**Background**

A specialist maker of end-of-arm parts sells through dealers to moulding shops. Their take-out robots lift plastic mouldings from the die or prise them loose. The dealers want a small pneumatic angular gripper with one moving finger, to be used in pairs or against a fixed jaw. It is a middle-priced catalogue item that a dealer can service at the bench.

**Goals**

- Swing the finger 25°, within 3° from one gripper to the next.
- Give 0.68 N m of closing torque at 6 bar over the whole swing.
- Carry a moulding of 0.15 kg.
- Hold the work at least 40 mm below the mounting face, and move the gripping point at least 10 mm.
- Reach full grip within 0.15 s and open within 0.3 s at 6 bar, without slamming when there is no part.
- Open by itself when the air is vented.
- Grip bare mouldings, and accept a soft pad for those that mark easily.
- Survive a 100 N push at the tip, sideways or either way along the swing, with or without air.
- Let a dealer change worn inner parts without special tools.

**Constraints**

- Volume: 1,500 a year.
- Supply: filtered air at 2.5 to 8 bar through one hose, from the robot's three-port valve. The fitting has an M5 stud 4 mm long.
- Mounting: either a 20 mm split clamp, or two M4 screws 38 mm apart on a plate bored 20 mm between them. The customer chooses.
- Envelope with the finger open: 60 mm along the screw line, 26 mm across it and 80 mm high.
- Mass: 80 g at most, since several share one arm.
- Surroundings: 5 to 60 °C, beside a moulding machine.
- The robot senses the part; the gripper carries no electrics.

---

**What the finger has to resist**

A gripping point about 29 mm from the hinge turns 0.68 N m into 24 N at the tip. Two gripping faces with a friction of 0.2 then hold 2 × 0.2 × 24 = 9.6 N, against 1.5 N of weight for 0.15 kg. Payload is easy; torque and knocks set the sizes. The worst knock is 100 N in the closing direction on a finger already shut at 8 bar.

**Fitting a cylinder inside a 20 mm clamp**

The clamped barrel is the natural place for the cylinder. A 16 mm bore gives 201 mm² × 0.6 MPa = 121 N and leaves a wall of nearly 2 mm. A 12 mm bore would leave a sturdier wall but gives only 68 N. After 14 N of spring and about 7 N of seal drag, on the same lever, that is 0.37 N m, so it loses.

Venting must open the finger and there is one hose, so a spring returns the piston. It has 0.9 mm wire, 13 mm outside diameter and 3.5 active coils, or about 1.06 N/mm. Compressed from 21.5 to 12.3 mm it gives 10 N, and 14 N at full stroke.

**Turning 3.6 mm of stroke into 25°**

A rack and pinion would keep the lever constant, but needs teeth on two pieces for little more than one tooth of travel at module 1. A link needs a second pin and more height. I choose one 2.5 mm pin across the finger's fork, running in an open cross slot in the piston's tongue. The lever is 8.4 mm open and 7.9 mm closed, and the pin slides only 0.5 mm in the slot.

The hinge sits 7 mm behind the barrel's axis, so the drive pin pushes at most 1.4 mm off the piston's centre. An acetal ring on the piston and an acetal plug round its stem, about 16 mm apart with the finger open, take that tilt with roughly 9 N each, before friction at the pin.

At the closed end, (121 − 14 − 7) × 7.9 gives 0.79 N m before pin and guide friction. With a friction of 0.1 those take about 0.05, leaving 0.74. At 0.15, with the seal dragging more too, about 0.70 is left. Dry parts would fall short, so pins, guides and seal are greased.

**Where the motion stops**

Open, the piston's rim rests on a steel shim on the bore's floor. Closed, I could stop the piston on the plug. A closing knock would then pull about 350 N through the thin jaw under the slot, and the plastic plug would carry the air force. Instead, a land on each prong of the finger meets the cavity's roof. The plug is nominally 1.2 mm clear of the piston and, along the axis, carries only the spring.

The price is a short arm of 2.8 mm, where 0.1 mm is 2° of swing. General tolerances won't do. The hinge holes are held in a 0.08 mm zone from the roof and the lands to ±0.03 mm from the hinge hole, which together give ±1.4° at the closed end. The open end has only general tolerances: ±0.2 mm on the bore's floor, ±0.3 mm on the piston's slot, 30.25 mm from its crown, and ±0.1 mm on the height of the finger's drive pin hole make ±4.1° on the 8.4 mm lever. It changes only how wide the finger opens, but alone it would break the 3° limit. The shim between the piston's rim and the bore's floor is therefore picked for each gripper, in 0.1 mm steps of 0.7°, from the swing measured over the thickest one; with none in, the heel, only 0.5 mm under the cavity's roof, would stop the finger first. Both ends together can be 0.8 mm out at the piston, so the shims are rings cut to order from 0.2 to 1.8 mm thick. Half a step, 0.5° of reading and 0.03 mm on each of the two shims leave 0.35 + 0.5 + 0.4 = ±1.25°, or 2.5° from one gripper to the next. Bore and barrel have 1 mm of extra depth for the middle thickness. A new piston or finger needs a new pick, and the loose shim's wear on the bore is to be tested. A longer arm would push the open stop further out than its present 1.4 mm behind the head.

Errors of 0.3 mm in the slot, 0.2 mm in the piston's back face, 0.1 mm in the drive pin hole, 0.2 mm from the closed angle, 0.1 mm in the plug's groove and 0.2 mm in its height add up to 1.1 mm. With less room than that, the piston could land on the plug first, so the cup ends 1.2 mm short of it. That leaves 8.2 mm for the snap arms. Bent 0.45 mm over about 6.5 mm, they are strained by 1.5 × 1.25 × 0.45 / 6.5² = 2%, against some 3.5% that acetal bears repeatedly.

**The 100 N knock**

- **Closing, with 8 bar on:** the moment is 2.7 N m from the tip plus 1.2 from the air. On 2.8 mm that puts 1.4 kN on about 12 mm² of land, or 111 MPa. The hinge pin carries 1.5 kN, half in each cheek. With the loads taken at the middle of cheek and prong, 5.15 mm apart, a 3 mm dowel would bend with about 1,500 MPa, near the yield of hardened steel. The close holes relieve it by an amount I can't count on, so the dowel is hardened and 4 mm thick: 1,500 × (3/4)³ = 630 MPa, for under 0.01 N m more friction.
- **Opening:** 100 × 28.7 / 8.35 puts 344 N on the drive pin. With its supports taken at the middle of the prongs, it bends with about 570 MPa, so it is hardened too. The force goes on through the piston's rim and the shim to the bore's floor.
- **Sideways:** the finger wedges between the cheeks and puts about 380 N on one lower edge. A cheek 3.9 mm thick then bends at its root with about 80 MPa.

Aluminium 6061-T6, which yields near 270 MPa, suits the body and finger. The piston is 7075-T6, which yields near 500 MPa, because its thin crown rim sees about 230 MPa on average in the opening knock, and about 320 MPa on the drive pin's side.

**Making 1,500 a year**

A casting tool would be slow to pay back, and pores in a sealing bore are a risk. The body is sawn from flat bar, turned at both ends and milled. Its ears overhang the hinge line by 11 mm, so a reamer through both cheeks would need 39 mm of reach. Each cheek is reamed from its own side in one jig. The left hole is a press fit on the dowel; the right is a slip fit that forgives the jig's error.

The finger is milled, and the piston is turned and then milled. All three aluminium pieces are hard anodised against wear, and the running holes leave room for the coat. The plug has snap arms, a key and a shaped opening, which would be fiddly to cut but come out of a plain two-plate mould.

**Air in, and no slam**

The M5 port runs right through the barrel's end. Its outer 5 mm of thread takes the fitting, and a bought brass screw with a 0.3 mm jet fills the inner 3 mm. The jet limits the piston to about 170 mm/s, so the tip arrives at about 0.6 m/s. I estimate full grip in 0.1 s and opening in 0.25 s. Opening is slower because, once the pressure has dropped, only the spring drives the air back out through the same jet.

The seal is a bought 10 × 16 × 4 nitrile U-cup. Its 16.8 mm free lip passes a 17 mm mouth untouched, then enters the bore over a 30° cone. One hose is the only line, and there is no cable.

**Holding bare and padded parts**

The gripping face has 30 fine grooves, 0.4 mm deep, and a small hook at the tip. Two 2.5 mm holes, 12 mm apart, take the pegs of a soft pad.

**Building it and opening it again**

1. Screw the jet in from the bore with thread sealant and lay the thickest shim round its head.
2. Fit the ring and seal to the piston, grease it and push it in with its slot open to the rear.
3. Drop in the spring and push the plug home until it clicks. Its key and the stem's three flats set the piston's angle.
4. Put the greased drive pin in the finger and slide the finger in from the rear; the cheeks shut the pin in.
5. Press the hinge pin into the left cheek.
6. Measure the swing, open the gripper as for service and change the shim for the picked one.

For service, the hinge pin is driven out from the left and the finger slid out. Pinching the plug's two arms then frees the spring and the piston.

**Check against the brief**

- **Swing:** 25° nominal, and with the shim picked at most 2.5° from one gripper to the next, where 3° is allowed. Met by calculation; the shim's wear is to be tested.
- **Torque:** 0.74 N m calculated at the weaker end with good grease. The margin is thin; to be tested.
- **Payload:** 9.6 N of hold against 1.5 N of weight at 6 bar, and still about 3 N at 2.5 bar. Met at rest; fast robot moves are to be tested.
- **Reach and travel:** the reach is at least 46 mm, for the 40 mm asked. Met. The travel is 12.4 mm nominal and still 11.8 mm with 23.75° of swing, the least that the picked shim leaves; 10 mm is needed. Met.
- **Times and soft closing:** 0.1 s and 0.25 s are estimates. To be tested.
- **Opening on venting:** the spring gives only 0.11 N m closed and 0.08 N m open, before seal drag. Even the full 7 N of drag leaves 3 N of spring force at the open end, so it moves a free finger, but a sticky moulding could hold it. To be tested.
- **Bare parts and pad:** both provided for; grip on real mouldings to be tested.
- **100 N push:** the aluminium and both pins stay below yield, the hinge pin with 630 MPa when the finger is shut at 8 bar. Met by calculation; to be tested.
- **Service:** a punch, a hex driver and fine pliers; for a new piston or finger, also shims and a protractor. The plug's arms end flush, with a gap of only about 0.75 mm for the pliers' points, so its removal is to be tested.
- **Air range:** at 2.5 bar the piston gives 50 N against about 21 N of spring and drag, so it closes. At 8 bar the barrel's wall sees only 0.8 × 16 / 3.95 = 3.2 MPa. Met.
- **Fitting and mounting:** 5 mm of thread for the 4 mm stud, a barrel of 20 0/−0.05 mm and holes 38 mm apart. Met. The clamp squeezes a 2 mm wall round the bore, so its tightening torque is to be tested.
- **Envelope:** 50 × 23.4 × 70 mm with the finger open, inside 60 × 26 × 80 mm. Met.
- **Mass:** estimated at 70 g, under 80 g. To be weighed.
- **Temperature:** nitrile and acetal both suit 5 to 60 °C, being good to about 100 and 90 °C. Met.
- **Cost:** not costed. Whether it can sell at a middle price has to be worked out before release, from quotes for the machined pieces, the plug's mould and the bought parts at 1,500 a year.

design.py (build123d, millimetres) builds the pieces and their assembly, and ends with product, the parts list, where each made piece names the folder of its shop programs. Its other words: bodies: what moves as one, the first standing still; joins: how the copies of a body hold; joints: a tree, each at 0 in the pose drawn; flexible: thin and springy; stops: copies that meet at the end of a range; loops: pins that close a linkage; springs: their two ends; order: each copy with the way it comes from, and how far; show: about six seconds of the product at work; stands: false if it is held, hung or bolted down; mounted: what a wall, door or bench holds; along: threaded on before the wire is fixed; part_of: the larger machine; carries: the load of its use; yearly: how many are made in a year; spec: the ratings, loads, sizes and flows of such a product; drives: what moves each axis; tools: tool points with their payload; tolerances: datums, sizes and fits that matter, by piece.

FILE: design.py
"""One-finger pneumatic angular gripper: 16 bore, single-acting, 25 degrees of swing."""
from math import cos, radians, sin, tan

from build123d import *


# Heights (_Z) count from the flange's mounting face, up the barrel; +y is the side that the finger closes to.

# Motion
SWING = 25
STROKE = 3.6
HINGE_Y, HINGE_Z = 7, -19
HINGE_ZONE, STOP_PLACE = 0.08, 0.03  # tolerances that set the closed angle: hinge holes from the roof, lands from the hinge

# Edges and pins
EDGE = 0.3
PIN_D = 4  # the hinge pin, an ISO 8734 dowel
PIN_PRESS_D = 3.98  # the left cheek, reamed and kept bare: 0.01 to 0.03 tight on an m6 dowel
PIN_SLIP_D = 4.03  # the right cheek, kept bare: the hinge pin slides through it on its way in
PIN_RUN_D = 4.07  # reamed; the hard coat closes it to 4.04
PIN_SINK_D = 4.7
DRIVE_PIN_D, DRIVE_PIN_L = 2.5, 18  # ISO 8734 dowel, free to turn in the fork, shut in by the cheeks
DRIVE_RUN_D, DRIVE_SINK_D = 2.57, 3.2  # reamed; the hard coat closes it to 2.54

# Body, outside
CLAMP_D, CLAMP_PLAY = 20, 0.05  # the barrel fits a 20 mm split clamp: 20 0/-0.05 over its hard coat
BARREL_D, BARREL_L, BARREL_CHAMFER = CLAMP_D - CLAMP_PLAY, 21, 1
FLANGE_L, FLANGE_T, FLANGE_R = 50, 10, 3
DEPTH = 22
HEAD_W, HEAD_Z = 28, -23.5
HEAD_R, CHEEK_R = 5, 4
EAR_HOLE_D, EAR_PITCH = 4.5, 38  # ISO 273 clearance for M4
EAR_SINK_D, EAR_SINK_DEPTH = 8, 4.4  # DIN 974 counterbore for an ISO 4762 M4 head
CAVITY_W, CAVITY_Z, CAVITY_R = 20.2, -14, 2.25  # room for the heel, open to the rear
CAVITY_Y = -7.5  # its round corners must clear the heel, which trims the head's lower edge by 0.2

# Body, inside
BORE_D, FLOOR_Z = 16, 13
MOUTH_D = 17  # the piston's way in, which scallops the underside of the front wall
MOUTH_ARC = 270  # of its lead-in chamfer, which ends at the front wall
CONE_Z, CONE_ANGLE = -3.3, 30  # lead-in for the seal
CONE_L = (MOUTH_D - BORE_D) / 2 / tan(radians(CONE_ANGLE))
CATCH_D, CATCH_W, CATCH_Z = 18.2, 1.85, -12.5  # groove for the plug's barbs
KEYWAY_W, KEYWAY_DEPTH = 5, 2.3  # through the rear wall: clocks the plug, and stops it 0.3 past its click
PORT_D, PORT_PITCH, PORT_SINK_D = 5, 0.8, 5.3  # ISO 16030 M5 air port, tapped right through
PORT_L = BARREL_L - FLOOR_Z
PORT_FREE_L = 5  # full thread for a fitting's 4 mm stud

# Finger, from its hinge axis
SIDE_PLAY = 0.2
FINGER_W = CAVITY_W - SIDE_PLAY
WEDGE = 15
FINGER_L, GRIP_OFFSET = 29.8, 4.5  # along the gripping face, and out to it
FACE_Y = -9  # the pocketed face
ROOT_R = 3.2  # a little over the 6 mm cutter's radius
TIP_R = 1.5
LIP_L, LIP_R = 2.5, 0.6  # the small hook at the tip, parallel to the pocketed face
HEEL_BOTTOM = HEAD_Z - HINGE_Z
HEEL_FRONT, HEEL_TOP, HEEL_R = -12.7, 4.5, 4
DRIVE_UP = HEEL_TOP - 1.5 * DRIVE_PIN_D  # drive pin above the hinge, 1.5 diameters from the heel's edge
DRIVE_ARM = (STROKE - DRIVE_UP * (1 - cos(radians(SWING)))) / sin(radians(SWING))  # and ahead of the hinge
STOP_UP = CAVITY_Z - HINGE_Z  # closed, a land on each prong lies flat on the cavity's roof
STOP_FROM, STOP_R = 2.3, 0.4  # where that land begins behind the hinge; it rounds into the gripping face
STOP_TO = (GRIP_OFFSET - STOP_UP * sin(radians(SWING - WEDGE))) / cos(radians(SWING - WEDGE))
FORK_W, FORK_FLOOR = 7.6, -3.7
FORK_LEAD, FORK_LEAD_ANGLE, FORK_LEAD_Z = 0.5, 30, -2.5  # lead-in for the tongue, and its lower end
POCKET_W, POCKET_R, POCKET_START, WEB = 12, 4, 8, 4.5
POCKET_BLEND, POCKET_EDGE = 0.5, 0.2  # round its floor, and on its rim
PAD_HOLE_D, PAD_PITCH, PAD_AT, PAD_DEPTH = 2.5, 12, 21.5, 6.6
TOOTH_START, TOOTH_PITCH, TOOTH_COUNT, TOOTH_DEPTH, TOOTH_ANGLE = 4.75, 0.75, 30, 0.4, 60  # serration across the gripping face, tooth form

# Shim on the bore's floor, loose round the restrictor's head
SHIM_D, SHIM_HOLE_D, SHIM_T = 15.4, 8, 1  # picked from 0.2 to 1.8 thick to set the swing; drawn at the middle

# Piston, at rest on the shim
CROWN_Z = FLOOR_Z - SHIM_T
PISTON_D = BORE_D - 0.6  # guide ring and plug keep the lands off the bore
LAND_L, PISTON_HEAD_L = 1.2, 11.2
DISH_D, DISH_DEPTH = 12, 0.5  # lets the air under the seated crown
HOLLOW_D, HOLLOW_DEPTH = 7.5, 4  # room for the restrictor's head
SEAL_GROOVE_D, SEAL_GROOVE_W = 10, 5  # for a 10 x 16 x 4 U-cup
BAND_GROOVE_D, BAND_GROOVE_W = 12.9, 2.65  # for a 16 x 13 x 2.5 guide ring: 0.04 of play when coated
SEAL_Z = CROWN_Z - LAND_L - SEAL_GROOVE_W
BAND_Z = SEAL_Z - LAND_L - BAND_GROOVE_W
PISTON_BACK_Z = CROWN_Z - PISTON_HEAD_L
SPIGOT_D, SPIGOT_L = 11, 1.5  # centres the spring
SHOULDER_Z = PISTON_BACK_Z - SPIGOT_L
GUIDE_D, GUIDE_PLAY = 10, 0.2  # the stem's opening in the plug
STEM_D = GUIDE_D - GUIDE_PLAY
STEM_END_Z, STEM_CHAMFER = -20.8, 1.2
TONGUE_T, TONGUE_Z = FORK_W - SIDE_PLAY, -7  # the flats run in the plug over the whole stroke
FLAT_Y = 4  # a third flat on the slot's open side: the plug fits one way only
SLOT_W, SLOT_Y = DRIVE_PIN_D + 0.1, -1.6  # cross slot for the drive pin (2.57 when coated) and the centre of its round end
FLARE_L, FLARE = 1.5, 0.4  # lead-in where the slot opens to the rear
JAW_Y = 2  # the slot's lower jaw ends here, clear of the closed fork's floor
SLOT_Z = HINGE_Z + DRIVE_UP

# Bought rings
SEAL_H, SEAL_BASE_H, SEAL_HEEL_D, SEAL_LIP_D, SEAL_LIP_T = 4, 1.8, 15.4, 16.8, 0.8  # lip at its free size
BAND_W, BAND_T, BAND_SPLIT = 2.5, 1.5, 1  # the piston's guide ring

# Guide plug, from its underside, which is flush with the cavity's roof
DRAFT = 0.75
PLUG_D, PLUG_T, PLUG_SEAT_L, PLUG_LEAD = MOUTH_D - 0.1, 2.5, 3, 0.4  # the seat has no draft
CUP_D, PLUG_R = 13.6, 0.4  # the spring's seat, and the radius of inside corners
OVERRUN = 1.2  # left to the piston when the finger is on its stop, over 1.1 of tolerances: the plug bears only the spring
PLUG_L = PISTON_BACK_Z - STROKE - OVERRUN - CAVITY_Z
ARM_W, ARM_T, ARM_L, ARM_GAP = 4.4, 1.25, 8.2, 1.2  # two snap arms hang from the rim; pinching their ends frees the plug
BARB_D, BARB_LAND, BARB_ANGLE, BARB_ARC = MOUTH_D + 0.9, 0.3, 25, 28
BARB_Z = CATCH_Z - CAVITY_Z
KEY_W, KEY_T, KEY_Y = KEYWAY_W - GUIDE_PLAY, 2, 10.5

# Return spring: 10 N fitted, 14 N at full stroke
SPRING_D, SPRING_WIRE, SPRING_COILS, SPRING_FREE = 13, 0.9, 3.5, 21.5  # ends closed and ground
SPRING_Z = CAVITY_Z + PLUG_T
SPRING_L = PISTON_BACK_Z - SPRING_Z

# Restrictor: an orifice screw in the port's inner end, its head on the bore's floor
JET_D, JET_L, JET_BORE_D = 0.3, 1, 1.5
JET_HEAD_D, JET_HEAD_L, JET_KEY, JET_KEY_DEPTH = 6.5, 3, 3, 2
JET_SHANK_L = PORT_L - PORT_FREE_L

MOUNT_HEIGHT = 49  # of the mounting face above the floor


def on_finger(along, out):
    """(y, z) of a place on the finger: along its gripping face toward the tip, and out through that face."""
    s, c = sin(radians(WEDGE)), cos(radians(WEDGE))
    return out * c - along * s, -out * s - along * c


def on_stop(behind):
    """(y, z) of the place on the open finger that closes on the roof so far behind the hinge."""
    s, c = sin(radians(SWING)), cos(radians(SWING))
    return behind * c + STOP_UP * s, STOP_UP * c - behind * s


def finger_corners():
    """The finger's side view as (y, z, radius): stop, heel, pocketed face, tip, hook, gripping face."""
    s, c = sin(radians(WEDGE)), cos(radians(WEDGE))
    return [
        (*on_stop(STOP_TO), STOP_R),
        (*on_stop(STOP_FROM), 0),
        (0, HEEL_TOP, 0),
        (HEEL_FRONT, HEEL_TOP, HEEL_R),
        (HEEL_FRONT, HEEL_BOTTOM, 0),
        (FACE_Y, HEEL_BOTTOM, ROOT_R),
        (*on_finger(FINGER_L, (FACE_Y + FINGER_L * s) / c), TIP_R),
        (*on_finger(FINGER_L, GRIP_OFFSET + LIP_L * s / c), LIP_R),
        (*on_finger(FINGER_L - LIP_L, GRIP_OFFSET), ROOT_R),
    ]


def rounded_outline(plane, corners):
    """A sketch through corners (u, v, radius)."""
    with BuildSketch(plane) as outline:
        Polygon(*[corner[:2] for corner in corners], align=None)
        for u, v, radius in corners:
            if radius:
                fillet(outline.vertices().sort_by_distance((u, v, 0))[0], radius)
    return outline.sketch


def half_section(*points):
    """A sketch through points (diameter, z), to revolve about z."""
    with BuildSketch(Plane.XZ) as section:
        Polygon(*[(d / 2, z) for d, z in points], align=None)
    return section.sketch


def make_body():
    front, back, side = -DEPTH / 2, DEPTH / 2, HEAD_W / 2
    with BuildPart() as body:
        # Head: side view with broken cheek edges, then the two rounded front uprights
        extrude(rounded_outline(Plane.YZ, [(front, -EDGE, 0), (front, HEAD_Z, HEAD_R), (back, HEAD_Z, CHEEK_R), (back, -EDGE, 0)]), amount=side, both=True)
        chamfer(body.faces().filter_by(Axis.X).edges(), EDGE)
        extrude(rounded_outline(Plane.XY, [(-side, front, HEAD_R), (side, front, HEAD_R), (side, back, 0), (-side, back, 0)]), amount=HEAD_Z, mode=Mode.INTERSECT)
        # Flange with its two ears
        with BuildPart() as flange:
            with BuildSketch():
                RectangleRounded(FLANGE_L, DEPTH, FLANGE_R)
            extrude(amount=-FLANGE_T)
            chamfer(flange.faces().filter_by(Axis.Z).edges(), EDGE)
        with Locations(Plane.YX.offset(FLANGE_T)), GridLocations(0, EAR_PITCH, 1, 2):
            CounterBoreHole(EAR_HOLE_D / 2, EAR_SINK_D / 2, EAR_SINK_DEPTH, FLANGE_T)
        # Barrel
        Cylinder(BARREL_D / 2, BARREL_L, align=(Align.CENTER, Align.CENTER, Align.MIN))
        chamfer(body.faces().sort_by(Axis.Z)[-1].edges(), BARREL_CHAMFER)
        # Cavity between the cheeks, with a lead-in at the rear
        with BuildSketch(Plane.XY.offset(CAVITY_Z)), Locations((0, CAVITY_Y)):
            RectangleRounded(CAVITY_W, DEPTH + CAVITY_R, CAVITY_R, align=(Align.CENTER, Align.MIN))
        extrude(amount=HEAD_Z - CAVITY_Z, mode=Mode.SUBTRACT)
        with BuildSketch(Plane.XY.offset(CAVITY_Z)), Locations((0, back)):
            Trapezoid(CAVITY_W + 2 * EDGE, EDGE, 45, rotation=180, align=(Align.CENTER, Align.MIN))
        extrude(amount=HEAD_Z - CAVITY_Z, mode=Mode.SUBTRACT)
        # Mouth, lead-in and cylinder bore
        revolve(half_section((0, HEAD_Z), (MOUTH_D, HEAD_Z), (MOUTH_D, CONE_Z), (BORE_D, CONE_Z + CONE_L), (BORE_D, FLOOR_Z), (0, FLOOR_Z)), mode=Mode.SUBTRACT)
        lead_in = half_section((MOUTH_D - 2 * EDGE, CAVITY_Z), (MOUTH_D + 2 * EDGE, CAVITY_Z), (MOUTH_D - 2 * EDGE, CAVITY_Z + 2 * EDGE))
        revolve(lead_in.rotate(Axis.Z, 90 - MOUTH_ARC / 2), revolution_arc=MOUTH_ARC, mode=Mode.SUBTRACT)
        # Groove and keyway for the plug
        with BuildSketch(Plane.XY.offset(CATCH_Z)):
            Circle(CATCH_D / 2)
        extrude(amount=CATCH_W, mode=Mode.SUBTRACT)
        with BuildSketch(Plane.XY.offset(CAVITY_Z)):
            Rectangle(KEYWAY_W, back, align=(Align.CENTER, Align.MIN))
        extrude(amount=KEYWAY_DEPTH, mode=Mode.SUBTRACT)
        # Air port, countersunk at both ends
        with Locations(Plane.XY.offset(BARREL_L), Plane.YX.offset(-FLOOR_Z)):
            CounterSinkHole(PORT_D / 2, PORT_SINK_D / 2, PORT_L, 90)
        # Hinge holes in the cheeks
        for way, d in ((1, PIN_SLIP_D), (-1, PIN_PRESS_D)):
            with Locations(Plane((way * side, HINGE_Y, HINGE_Z), z_dir=(way, 0, 0))):
                CounterSinkHole(d / 2, PIN_SINK_D / 2, side, 90)
    return body.part


def make_finger():
    side = FINGER_W / 2
    # The gripping face: x across the finger, y toward the tip, z out of the face
    grip = Plane((0, *on_finger(0, GRIP_OFFSET)), x_dir=(1, 0, 0), z_dir=(0, *on_finger(0, 1)))
    with BuildPart() as finger:
        extrude(rounded_outline(Plane.YZ, finger_corners()), amount=side, both=True)
        chamfer(finger.faces().filter_by(Axis.X).edges(), EDGE)
        # Pocket, parallel to the gripping face, running out at the tip; its floor is blended and its rim broken
        with BuildPart(mode=Mode.SUBTRACT) as pocket:
            with BuildSketch(grip.offset(-WEB)), Locations((0, POCKET_START)):
                RectangleRounded(POCKET_W, FINGER_L, POCKET_R, align=(Align.CENTER, Align.MIN))
            extrude(amount=HEEL_FRONT)
            fillet(pocket.faces().sort_by(Axis(grip.origin, grip.z_dir))[-1].edges(), POCKET_BLEND)
        chamfer(finger.edges(Select.NEW), POCKET_EDGE)
        # Hinge and drive pin holes
        for y, z, d, sink_d in ((0, 0, PIN_RUN_D, PIN_SINK_D), (-DRIVE_ARM, DRIVE_UP, DRIVE_RUN_D, DRIVE_SINK_D)):
            with Locations(*[Plane((way * side, y, z), z_dir=(way, 0, 0)) for way in (1, -1)]):
                CounterSinkHole(d / 2, sink_d / 2, side, 90)
        # Fork for the piston's tongue, with a lead-in at the front
        with BuildSketch(Plane.XY.offset(FORK_FLOOR)):
            Rectangle(FORK_W, 2 * DEPTH)
        extrude(amount=HEEL_TOP - FORK_FLOOR, mode=Mode.SUBTRACT)
        with BuildSketch(Plane.XY.offset(FORK_LEAD_Z)), Locations((0, HEEL_FRONT)):
            Trapezoid(FORK_W + 2 * FORK_LEAD, HEEL_R, 90 - FORK_LEAD_ANGLE, align=(Align.CENTER, Align.MIN))
        extrude(amount=HEEL_TOP - FORK_LEAD_Z, mode=Mode.SUBTRACT)
        # Serration
        with BuildSketch(Plane(grip.origin, x_dir=grip.y_dir, z_dir=grip.x_dir)):
            with Locations(*[(TOOTH_START + k * TOOTH_PITCH, 0) for k in range(TOOTH_COUNT)]):
                half_gap = TOOTH_DEPTH * tan(radians(TOOTH_ANGLE / 2))
                Polygon((-half_gap, 0), (0, -TOOTH_DEPTH), (half_gap, 0), align=None)
        extrude(amount=side, both=True, mode=Mode.SUBTRACT)
        # Pad holes, which break into the pocket's walls
        with BuildSketch(grip), Locations((0, PAD_AT)), GridLocations(PAD_PITCH, 0, 2, 1):
            Circle(PAD_HOLE_D / 2)
        extrude(amount=-PAD_DEPTH, mode=Mode.SUBTRACT)
    return finger.part


def make_piston():
    with BuildPart() as piston:
        # Stem, spring spigot and head
        revolve(half_section(
            (0, STEM_END_Z), (STEM_D - 2 * STEM_CHAMFER, STEM_END_Z), (STEM_D, STEM_END_Z + STEM_CHAMFER), (STEM_D, SHOULDER_Z),
            (SPIGOT_D - 2 * EDGE, SHOULDER_Z), (SPIGOT_D, SHOULDER_Z + EDGE), (SPIGOT_D, PISTON_BACK_Z),
            (PISTON_D - 2 * EDGE, PISTON_BACK_Z), (PISTON_D, PISTON_BACK_Z + EDGE),
            (PISTON_D, CROWN_Z - EDGE), (PISTON_D - 2 * EDGE, CROWN_Z), (0, CROWN_Z)))
        # Grooves for seal and guide ring
        for z, d, width in ((SEAL_Z, SEAL_GROOVE_D, SEAL_GROOVE_W), (BAND_Z, BAND_GROOVE_D, BAND_GROOVE_W)):
            with BuildSketch(Plane.XY.offset(z)):
                Circle(BORE_D / 2)
                Circle(d / 2, mode=Mode.SUBTRACT)
            extrude(amount=width, mode=Mode.SUBTRACT)
        # Dish and hollow in the crown
        with Locations((0, 0, CROWN_Z)):
            CounterBoreHole(HOLLOW_D / 2, DISH_D / 2, DISH_DEPTH, HOLLOW_DEPTH)
        # The tongue's three flats
        with BuildSketch(Plane.XY.offset(TONGUE_Z)):
            Circle(BORE_D / 2)
            with Locations((0, FLAT_Y)):
                Rectangle(TONGUE_T, GUIDE_D, align=(Align.CENTER, Align.MAX), mode=Mode.SUBTRACT)
        extrude(amount=STEM_END_Z - TONGUE_Z, mode=Mode.SUBTRACT)
        # Cross slot, with its lower jaw cut short
        with BuildSketch(Plane.YZ):
            with Locations((SLOT_Y, SLOT_Z)):
                Circle(SLOT_W / 2)
            lower, upper = SLOT_Z - SLOT_W / 2, SLOT_Z + SLOT_W / 2
            Polygon(
                (SLOT_Y, lower), (JAW_Y - FLARE_L, lower), (JAW_Y, lower - FLARE), (JAW_Y, STEM_END_Z), (FLAT_Y, STEM_END_Z),
                (FLAT_Y, upper + FLARE), (FLAT_Y - FLARE_L, upper), (SLOT_Y, upper), align=None)
        extrude(amount=GUIDE_D / 2, both=True, mode=Mode.SUBTRACT)
    return piston.part


def arm_gaps():
    """The room behind and beside each snap arm of the plug, open to its underside."""
    back = PLUG_D / 2 - ARM_T
    with BuildPart() as gaps:
        with BuildSketch():
            with PolarLocations(back - ARM_GAP, 2):
                Rectangle(ARM_T + 2 * ARM_GAP, ARM_W + 2 * ARM_GAP, align=(Align.MIN, Align.CENTER))
            with PolarLocations(back, 2):
                Rectangle(ARM_T + 2 * ARM_GAP, ARM_W, align=(Align.MIN, Align.CENTER), mode=Mode.SUBTRACT)
        extrude(amount=ARM_L, taper=DRAFT)
        fillet(gaps.edges().group_by(Axis.Z)[-1], PLUG_R)
    return gaps.part


def make_guide_plug():
    spread = 2 * tan(radians(DRAFT))
    rim_d, cup_mouth_d = PLUG_D - spread * (PLUG_L - PLUG_LEAD - PLUG_SEAT_L), CUP_D + spread * (PLUG_L - PLUG_T)
    root_d = PLUG_D - ARM_T
    ramp = (BARB_D - root_d) / 2 / tan(radians(BARB_ANGLE))
    with BuildPart() as plug:
        # Cup for the spring
        revolve(half_section(
            (0, 0), (PLUG_D - 2 * PLUG_LEAD, 0), (PLUG_D, PLUG_LEAD), (PLUG_D, PLUG_SEAT_L), (rim_d, PLUG_L - PLUG_LEAD),
            (rim_d - 2 * PLUG_LEAD, PLUG_L), (cup_mouth_d, PLUG_L), (CUP_D, PLUG_T), (0, PLUG_T)))
        chamfer(plug.edges().group_by(Axis.Z)[-1].sort_by(SortBy.RADIUS)[0], EDGE)
        fillet(plug.edges().filter_by(GeomType.CIRCLE).sort_by(SortBy.RADIUS)[0], PLUG_R)
        # Opening with the tongue's three flats, and its lead-in
        with BuildSketch():
            Circle(GUIDE_D / 2)
            with Locations((0, FLAT_Y + GUIDE_PLAY / 2)):
                Rectangle(TONGUE_T + GUIDE_PLAY, GUIDE_D, align=(Align.CENTER, Align.MAX), mode=Mode.INTERSECT)
        extrude(amount=PLUG_T, mode=Mode.SUBTRACT)
        chamfer(plug.edges(Select.LAST).group_by(Axis.Z)[-1], PLUG_LEAD)
        # Snap arms and their barbs
        add(arm_gaps(), mode=Mode.SUBTRACT)
        barb = half_section((root_d, BARB_Z), (BARB_D, BARB_Z), (BARB_D, BARB_Z + BARB_LAND), (root_d, BARB_Z + BARB_LAND + ramp))
        for turn in (0, 180):
            revolve(barb.rotate(Axis.Z, turn - BARB_ARC / 2), revolution_arc=BARB_ARC)
        # Key
        with BuildSketch(Plane.XZ.offset(-KEY_Y)) as key:
            Rectangle(KEY_W, KEY_T, align=(Align.CENTER, Align.MIN))
            chamfer(key.vertices().group_by(Axis.Y)[-1], PLUG_LEAD)
        extrude(amount=KEY_Y - CUP_D / 2)
    return plug.part


def make_restrictor():
    with BuildPart() as restrictor:
        revolve(half_section(
            (0, -JET_HEAD_L), (JET_HEAD_D, -JET_HEAD_L), (JET_HEAD_D, 0), (PORT_D, 0),
            (PORT_D, JET_SHANK_L - PORT_PITCH / 2), (PORT_D - PORT_PITCH, JET_SHANK_L), (0, JET_SHANK_L)))
        with BuildSketch(Plane.XY.offset(-JET_HEAD_L)):
            RegularPolygon(JET_KEY / 2, 6, major_radius=False)
        extrude(amount=JET_KEY_DEPTH, mode=Mode.SUBTRACT)
        to_socket = JET_SHANK_L + JET_HEAD_L - JET_KEY_DEPTH
        with Locations((0, 0, JET_SHANK_L)):
            CounterBoreHole(JET_D / 2, JET_BORE_D / 2, to_socket - JET_L, to_socket)
    return restrictor.part


def make_shim():
    with BuildPart() as shim:
        with BuildSketch():
            Circle(SHIM_D / 2)
            Circle(SHIM_HOLE_D / 2, mode=Mode.SUBTRACT)
        extrude(amount=SHIM_T)
    return shim.part


def make_return_spring():
    with BuildPart() as spring:
        with BuildSketch():
            Circle(SPRING_D / 2)
            Circle(SPRING_D / 2 - SPRING_WIRE, mode=Mode.SUBTRACT)
        extrude(amount=SPRING_L)
    return spring.part


def make_piston_seal():
    lip = 2 * SEAL_LIP_T
    with BuildPart() as seal:
        revolve(half_section(
            (SEAL_GROOVE_D, 0), (SEAL_HEEL_D, 0), (SEAL_HEEL_D, SEAL_BASE_H), (SEAL_LIP_D, SEAL_H - EDGE), (SEAL_LIP_D - lip, SEAL_H),
            (SEAL_HEEL_D - lip, SEAL_BASE_H), (SEAL_GROOVE_D + 1.5 * lip, SEAL_BASE_H), (SEAL_GROOVE_D + lip, SEAL_H), (SEAL_GROOVE_D, SEAL_H)))
    return seal.part


def make_guide_ring():
    with BuildPart() as ring:
        with BuildSketch():
            Circle(BAND_GROOVE_D / 2 + BAND_T)
            Circle(BAND_GROOVE_D / 2, mode=Mode.SUBTRACT)
            Rectangle(BORE_D, BAND_SPLIT, align=(Align.MIN, Align.CENTER), mode=Mode.SUBTRACT)
        extrude(amount=BAND_W)
    return ring.part


def dowel(d, length):
    with BuildPart() as pin:
        Cylinder(d / 2, length, align=(Align.CENTER, Align.CENTER, Align.MIN))
        chamfer(pin.edges().filter_by(GeomType.CIRCLE), EDGE)
    return pin.part


def make_hinge_pin():
    return dowel(PIN_D, HEAD_W)


def make_drive_pin():
    return dowel(DRIVE_PIN_D, DRIVE_PIN_L)


def at(x=0, y=0, z=0):
    """A place of the body in the product's frame."""
    return (x, y, MOUNT_HEIGHT + z)


if __name__ == "__main__":
    assembly = Compound(children=[
        Location(at()) * make_body(),  # Body-1
        Location(at(z=FLOOR_Z)) * make_restrictor(),  # Restrictor-1
        Location(at(z=CROWN_Z)) * make_shim(),  # Shim-1
        Location(at()) * make_piston(),  # Piston-1
        Location(at(z=SEAL_Z)) * make_piston_seal(),  # Piston seal-1
        Location(at(z=BAND_Z)) * make_guide_ring(),  # Guide ring-1
        Location(at(z=SPRING_Z)) * make_return_spring(),  # Return spring-1
        Location(at(z=CAVITY_Z)) * make_guide_plug(),  # Guide plug-1
        Location(at(0, HINGE_Y, HINGE_Z)) * make_finger(),  # Finger-1
        Location(at(-DRIVE_PIN_L / 2, HINGE_Y - DRIVE_ARM, SLOT_Z), (0, 90, 0)) * make_drive_pin(),  # Drive pin-1
        Location(at(-HEAD_W / 2, HINGE_Y, HINGE_Z), (0, 90, 0)) * make_hinge_pin(),  # Hinge pin-1
    ])

TIP_Y, TIP_Z = on_finger(FINGER_L - LIP_L / 2, GRIP_OFFSET)  # where the finger presses on the work
GRIP_POINT = at(0, HINGE_Y + TIP_Y, HINGE_Z + TIP_Z)
PRONG_X, CHEEK_X = (FORK_W + FINGER_W) / 4, (CAVITY_W + HEAD_W) / 4  # the middle of a prong and of a cheek

product = {
    "name": "One-finger pneumatic angular gripper, size 16, 25 degrees",
    "yearly": 1500,
    "pieces": {
        "Body": {"folder": "body", "material": "aluminium 6061-T6", "finish": "grey hard anodised aluminium"},
        "Finger": {"folder": "finger", "material": "aluminium 6061-T6", "finish": "grey hard anodised aluminium"},
        "Piston": {"folder": "piston", "material": "aluminium 7075-T6", "finish": "grey hard anodised aluminium"},
        "Guide plug": {"folder": "guide_plug", "material": "acetal (POM)", "finish": "white plastic"},
        "Restrictor": {"bought": f"brass orifice screw M{PORT_D} x {JET_SHANK_L}, calibrated jet {JET_D}, hex socket", "material": "brass C360", "finish": "brass", "grams": 1.1,
                       "threads": [{"male": True, "d": PORT_D, "pitch": PORT_PITCH, "from": [0, 0, 0], "to": [0, 0, JET_SHANK_L]}]},
        "Shim": {"bought": f"steel shim ring {SHIM_HOLE_D} x {SHIM_D} x {SHIM_T}, cut to order, picked from 0.2 to 1.8 thick in 0.1 steps", "material": "spring steel", "finish": "blackened steel", "grams": 1.1},
        "Return spring": {"folder": "return_spring", "material": "spring steel", "finish": "blackened steel"},  # phosphated and oiled
        "Piston seal": {"bought": "pneumatic U-cup lip seal 10 x 16 x 4, NBR", "material": "rubber NBR", "finish": "black rubber", "grams": 0.5},
        "Guide ring": {"bought": "split piston guide ring 16 x 13 x 2.5, POM", "material": "acetal (POM)", "finish": "black plastic", "grams": 0.25, "flexible": True},
        "Hinge pin": {"bought": f"hardened dowel pin ISO 8734 {PIN_D} x {HEAD_W}", "material": "stainless steel 420", "finish": "stainless steel", "grams": 2.7},
        "Drive pin": {"bought": f"hardened dowel pin ISO 8734 {DRIVE_PIN_D} x {DRIVE_PIN_L}", "material": "stainless steel 420", "finish": "stainless steel", "grams": 0.7},
    },
    "bodies": {
        "body": ["Body-1", "Restrictor-1", "Shim-1", "Guide plug-1", "Return spring-1", "Hinge pin-1"],
        "piston": ["Piston-1", "Piston seal-1", "Guide ring-1"],
        "finger": ["Finger-1", "Drive pin-1"],
    },
    "joins": [
        ["Hinge pin-1", "Body-1", "press"],
        ["Guide plug-1", "Body-1", "snap"],
    ],
    "joints": [
        {"name": "swing", "type": "hinge", "on": "body", "moves": "finger", "at": at(0, HINGE_Y, HINGE_Z), "axis": [1, 0, 0], "range": [0, SWING]},
        {"name": "stroke", "type": "slide", "on": "body", "moves": "piston", "at": at(), "axis": [0, 0, -1], "range": [0, STROKE]},
    ],
    "loops": [{"between": ["piston", "finger"], "type": "slot", "at": at(0, HINGE_Y - DRIVE_ARM, SLOT_Z), "axis": [1, 0, 0], "along": [0, 1, 0]}],
    # Open, the piston stops; closed, the finger does. Both press the drive pin on the slot's solid upper flank.
    "stops": [
        {"joint": "stroke", "at": 0, "between": ["Piston-1", "Shim-1"]},
        {"joint": "swing", "at": SWING, "between": ["Finger-1", "Body-1"]},
    ],
    "springs": [{"copy": "Return spring-1", "from": ["body", at(z=SPRING_Z)], "to": ["piston", at(z=PISTON_BACK_Z)]}],
    # Supply: air at 2.5 to 8 bar from the host's 3/2 valve to the M5 port; there are no electrics. Venting opens the finger.
    # Rated at 6 bar: 121 N less 14 N of spring and about 7 N of seal drag; peak at 8 bar.
    # On the lever (8.4 mm open, 7.9 closed), less friction at the greased pins and guide, the finger gives 0.68 N m at 6 bar.
    # The jet sets the speed: at 6 bar the free stroke takes 21 ms, the grip stands after 0.1 s, and opening takes 0.25 s.
    "drives": [{"joint": "stroke", "by": ["Body-1", "Piston-1"], "rated": 100, "peak": 140, "speed": 170, "brake": False}],
    "tools": [{"on": "Finger-1", "at": GRIP_POINT, "payload_kg": 0.15}],
    "carries": [{"on": ["Finger-1"], "newtons": 24, "way": [0, -1, 0]}],
    # NLGI 2 lithium grease with PTFE goes on bore, seal, guide ring, stem, cross slot, both pins' running faces and the finger's sides.
    "order": [
        {"put": ["Body-1"]},
        {"put": ["Restrictor-1"], "from": [0, 0, -1], "travel": 42},  # with thread sealant, on a straight hex driver
        {"put": ["Shim-1"], "from": [0, 0, -1], "travel": 42},  # the thickest first, then the one picked from the measured swing
        {"group": "piston", "steps": [
            {"put": ["Piston-1"]},
            {"put": ["Guide ring-1"], "from": [0, 0, -1], "travel": 30},  # opened at its split and sprung into the groove
            {"put": ["Piston seal-1"], "from": [0, 0, 1], "travel": 15},
        ]},
        {"put": ["@piston"], "from": [0, 0, -1], "travel": 42},  # greased, its slot open to the rear
        {"put": ["Return spring-1"], "from": [0, 0, -1], "travel": 30},
        {"put": ["Guide plug-1"], "from": [0, 0, -1], "travel": 25},  # one push, until it clicks and lies flush
        {"group": "finger", "steps": [
            {"put": ["Finger-1"]},
            {"put": ["Drive pin-1"], "from": [1, 0, 0], "travel": 25},  # greased
        ]},
        {"put": ["@finger"], "from": [0, 1, 0], "travel": 25},  # slot and hinge hole greased
        {"put": ["Hinge pin-1"], "from": [1, 0, 0], "travel": 42},  # pressed only into the far cheek, until it is flush
    ],
    "show": [
        {"move": {"swing": SWING}, "seconds": 1.2},
        {"move": {"swing": SWING}, "seconds": 0.8},
        {"move": {"swing": 0}, "seconds": 1.2},
        {"move": {"swing": SWING}, "seconds": 0.7},
        {"move": {"swing": 0}, "seconds": 0.7},
        {"move": {"swing": SWING}, "seconds": 0.7},
        {"move": {"swing": 0}, "seconds": 0.7},
    ],
    # The body's datums are the roof, the mouth and the left cheek; the finger's lands count from its hinge hole.
    "tolerances": {
        "Body": {"general": "ISO 2768-mK", "datums": [(PRONG_X, HINGE_Y + STOP_FROM, CAVITY_Z), (-MOUTH_D / 2, 0, TONGUE_Z), (-CAVITY_W / 2, 0, HINGE_Z)], "features": [
            {"at": (BARREL_D / 2, 0, BARREL_L / 2), "size": [0, CLAMP_PLAY]},  # gauged after coating
            *[{"at": (way * CHEEK_X, HINGE_Y, HINGE_Z), "size": "H7", "position": HINGE_ZONE} for way in (1, -1)],
        ]},
        "Finger": {"general": "ISO 2768-mK", "features": [
            {"at": (way * PRONG_X, *on_stop((STOP_FROM + STOP_TO) / 2)), "place": STOP_PLACE} for way in (1, -1)
        ]},
    },
    "stands": False,
    "mounted": ["Body-1"],
    "part_of": "end-of-arm tool of a take-out robot",
    "spec": {
        "size": [FLANGE_L, 23.4, 70],  # open, the finger's stop stands 1.4 behind the head
        "grams": 70,
        "mates": [["Body-1", "M5"], ["Body-1", f"holes {EAR_PITCH}"]],
        "work": [{"drive": "stroke", "by": "fluid", "out": "swing", "travel": SWING, "newtons": 680, "rated": 121}],
        "loads": [
            {"in": "Body-1", "bar": 8},
            {"on": "Finger-1", "newtons": 38, "way": [0, -1, 0], "at": GRIP_POINT},  # the grip at 8 bar, without friction
            *[{"on": "Finger-1", "newtons": 100, "way": way, "at": GRIP_POINT} for way in ([0, -1, 0], [0, 1, 0], [1, 0, 0])],  # a hand or a knock
        ],
        "flows": [{"of": "air", "bar": 8, "in": at(z=BARREL_L - 1), "out": at(z=FLOOR_Z - DISH_DEPTH / 2), "bore": JET_D}],  # "out" is the chamber over the piston; the air leaves by the same port
    },
}
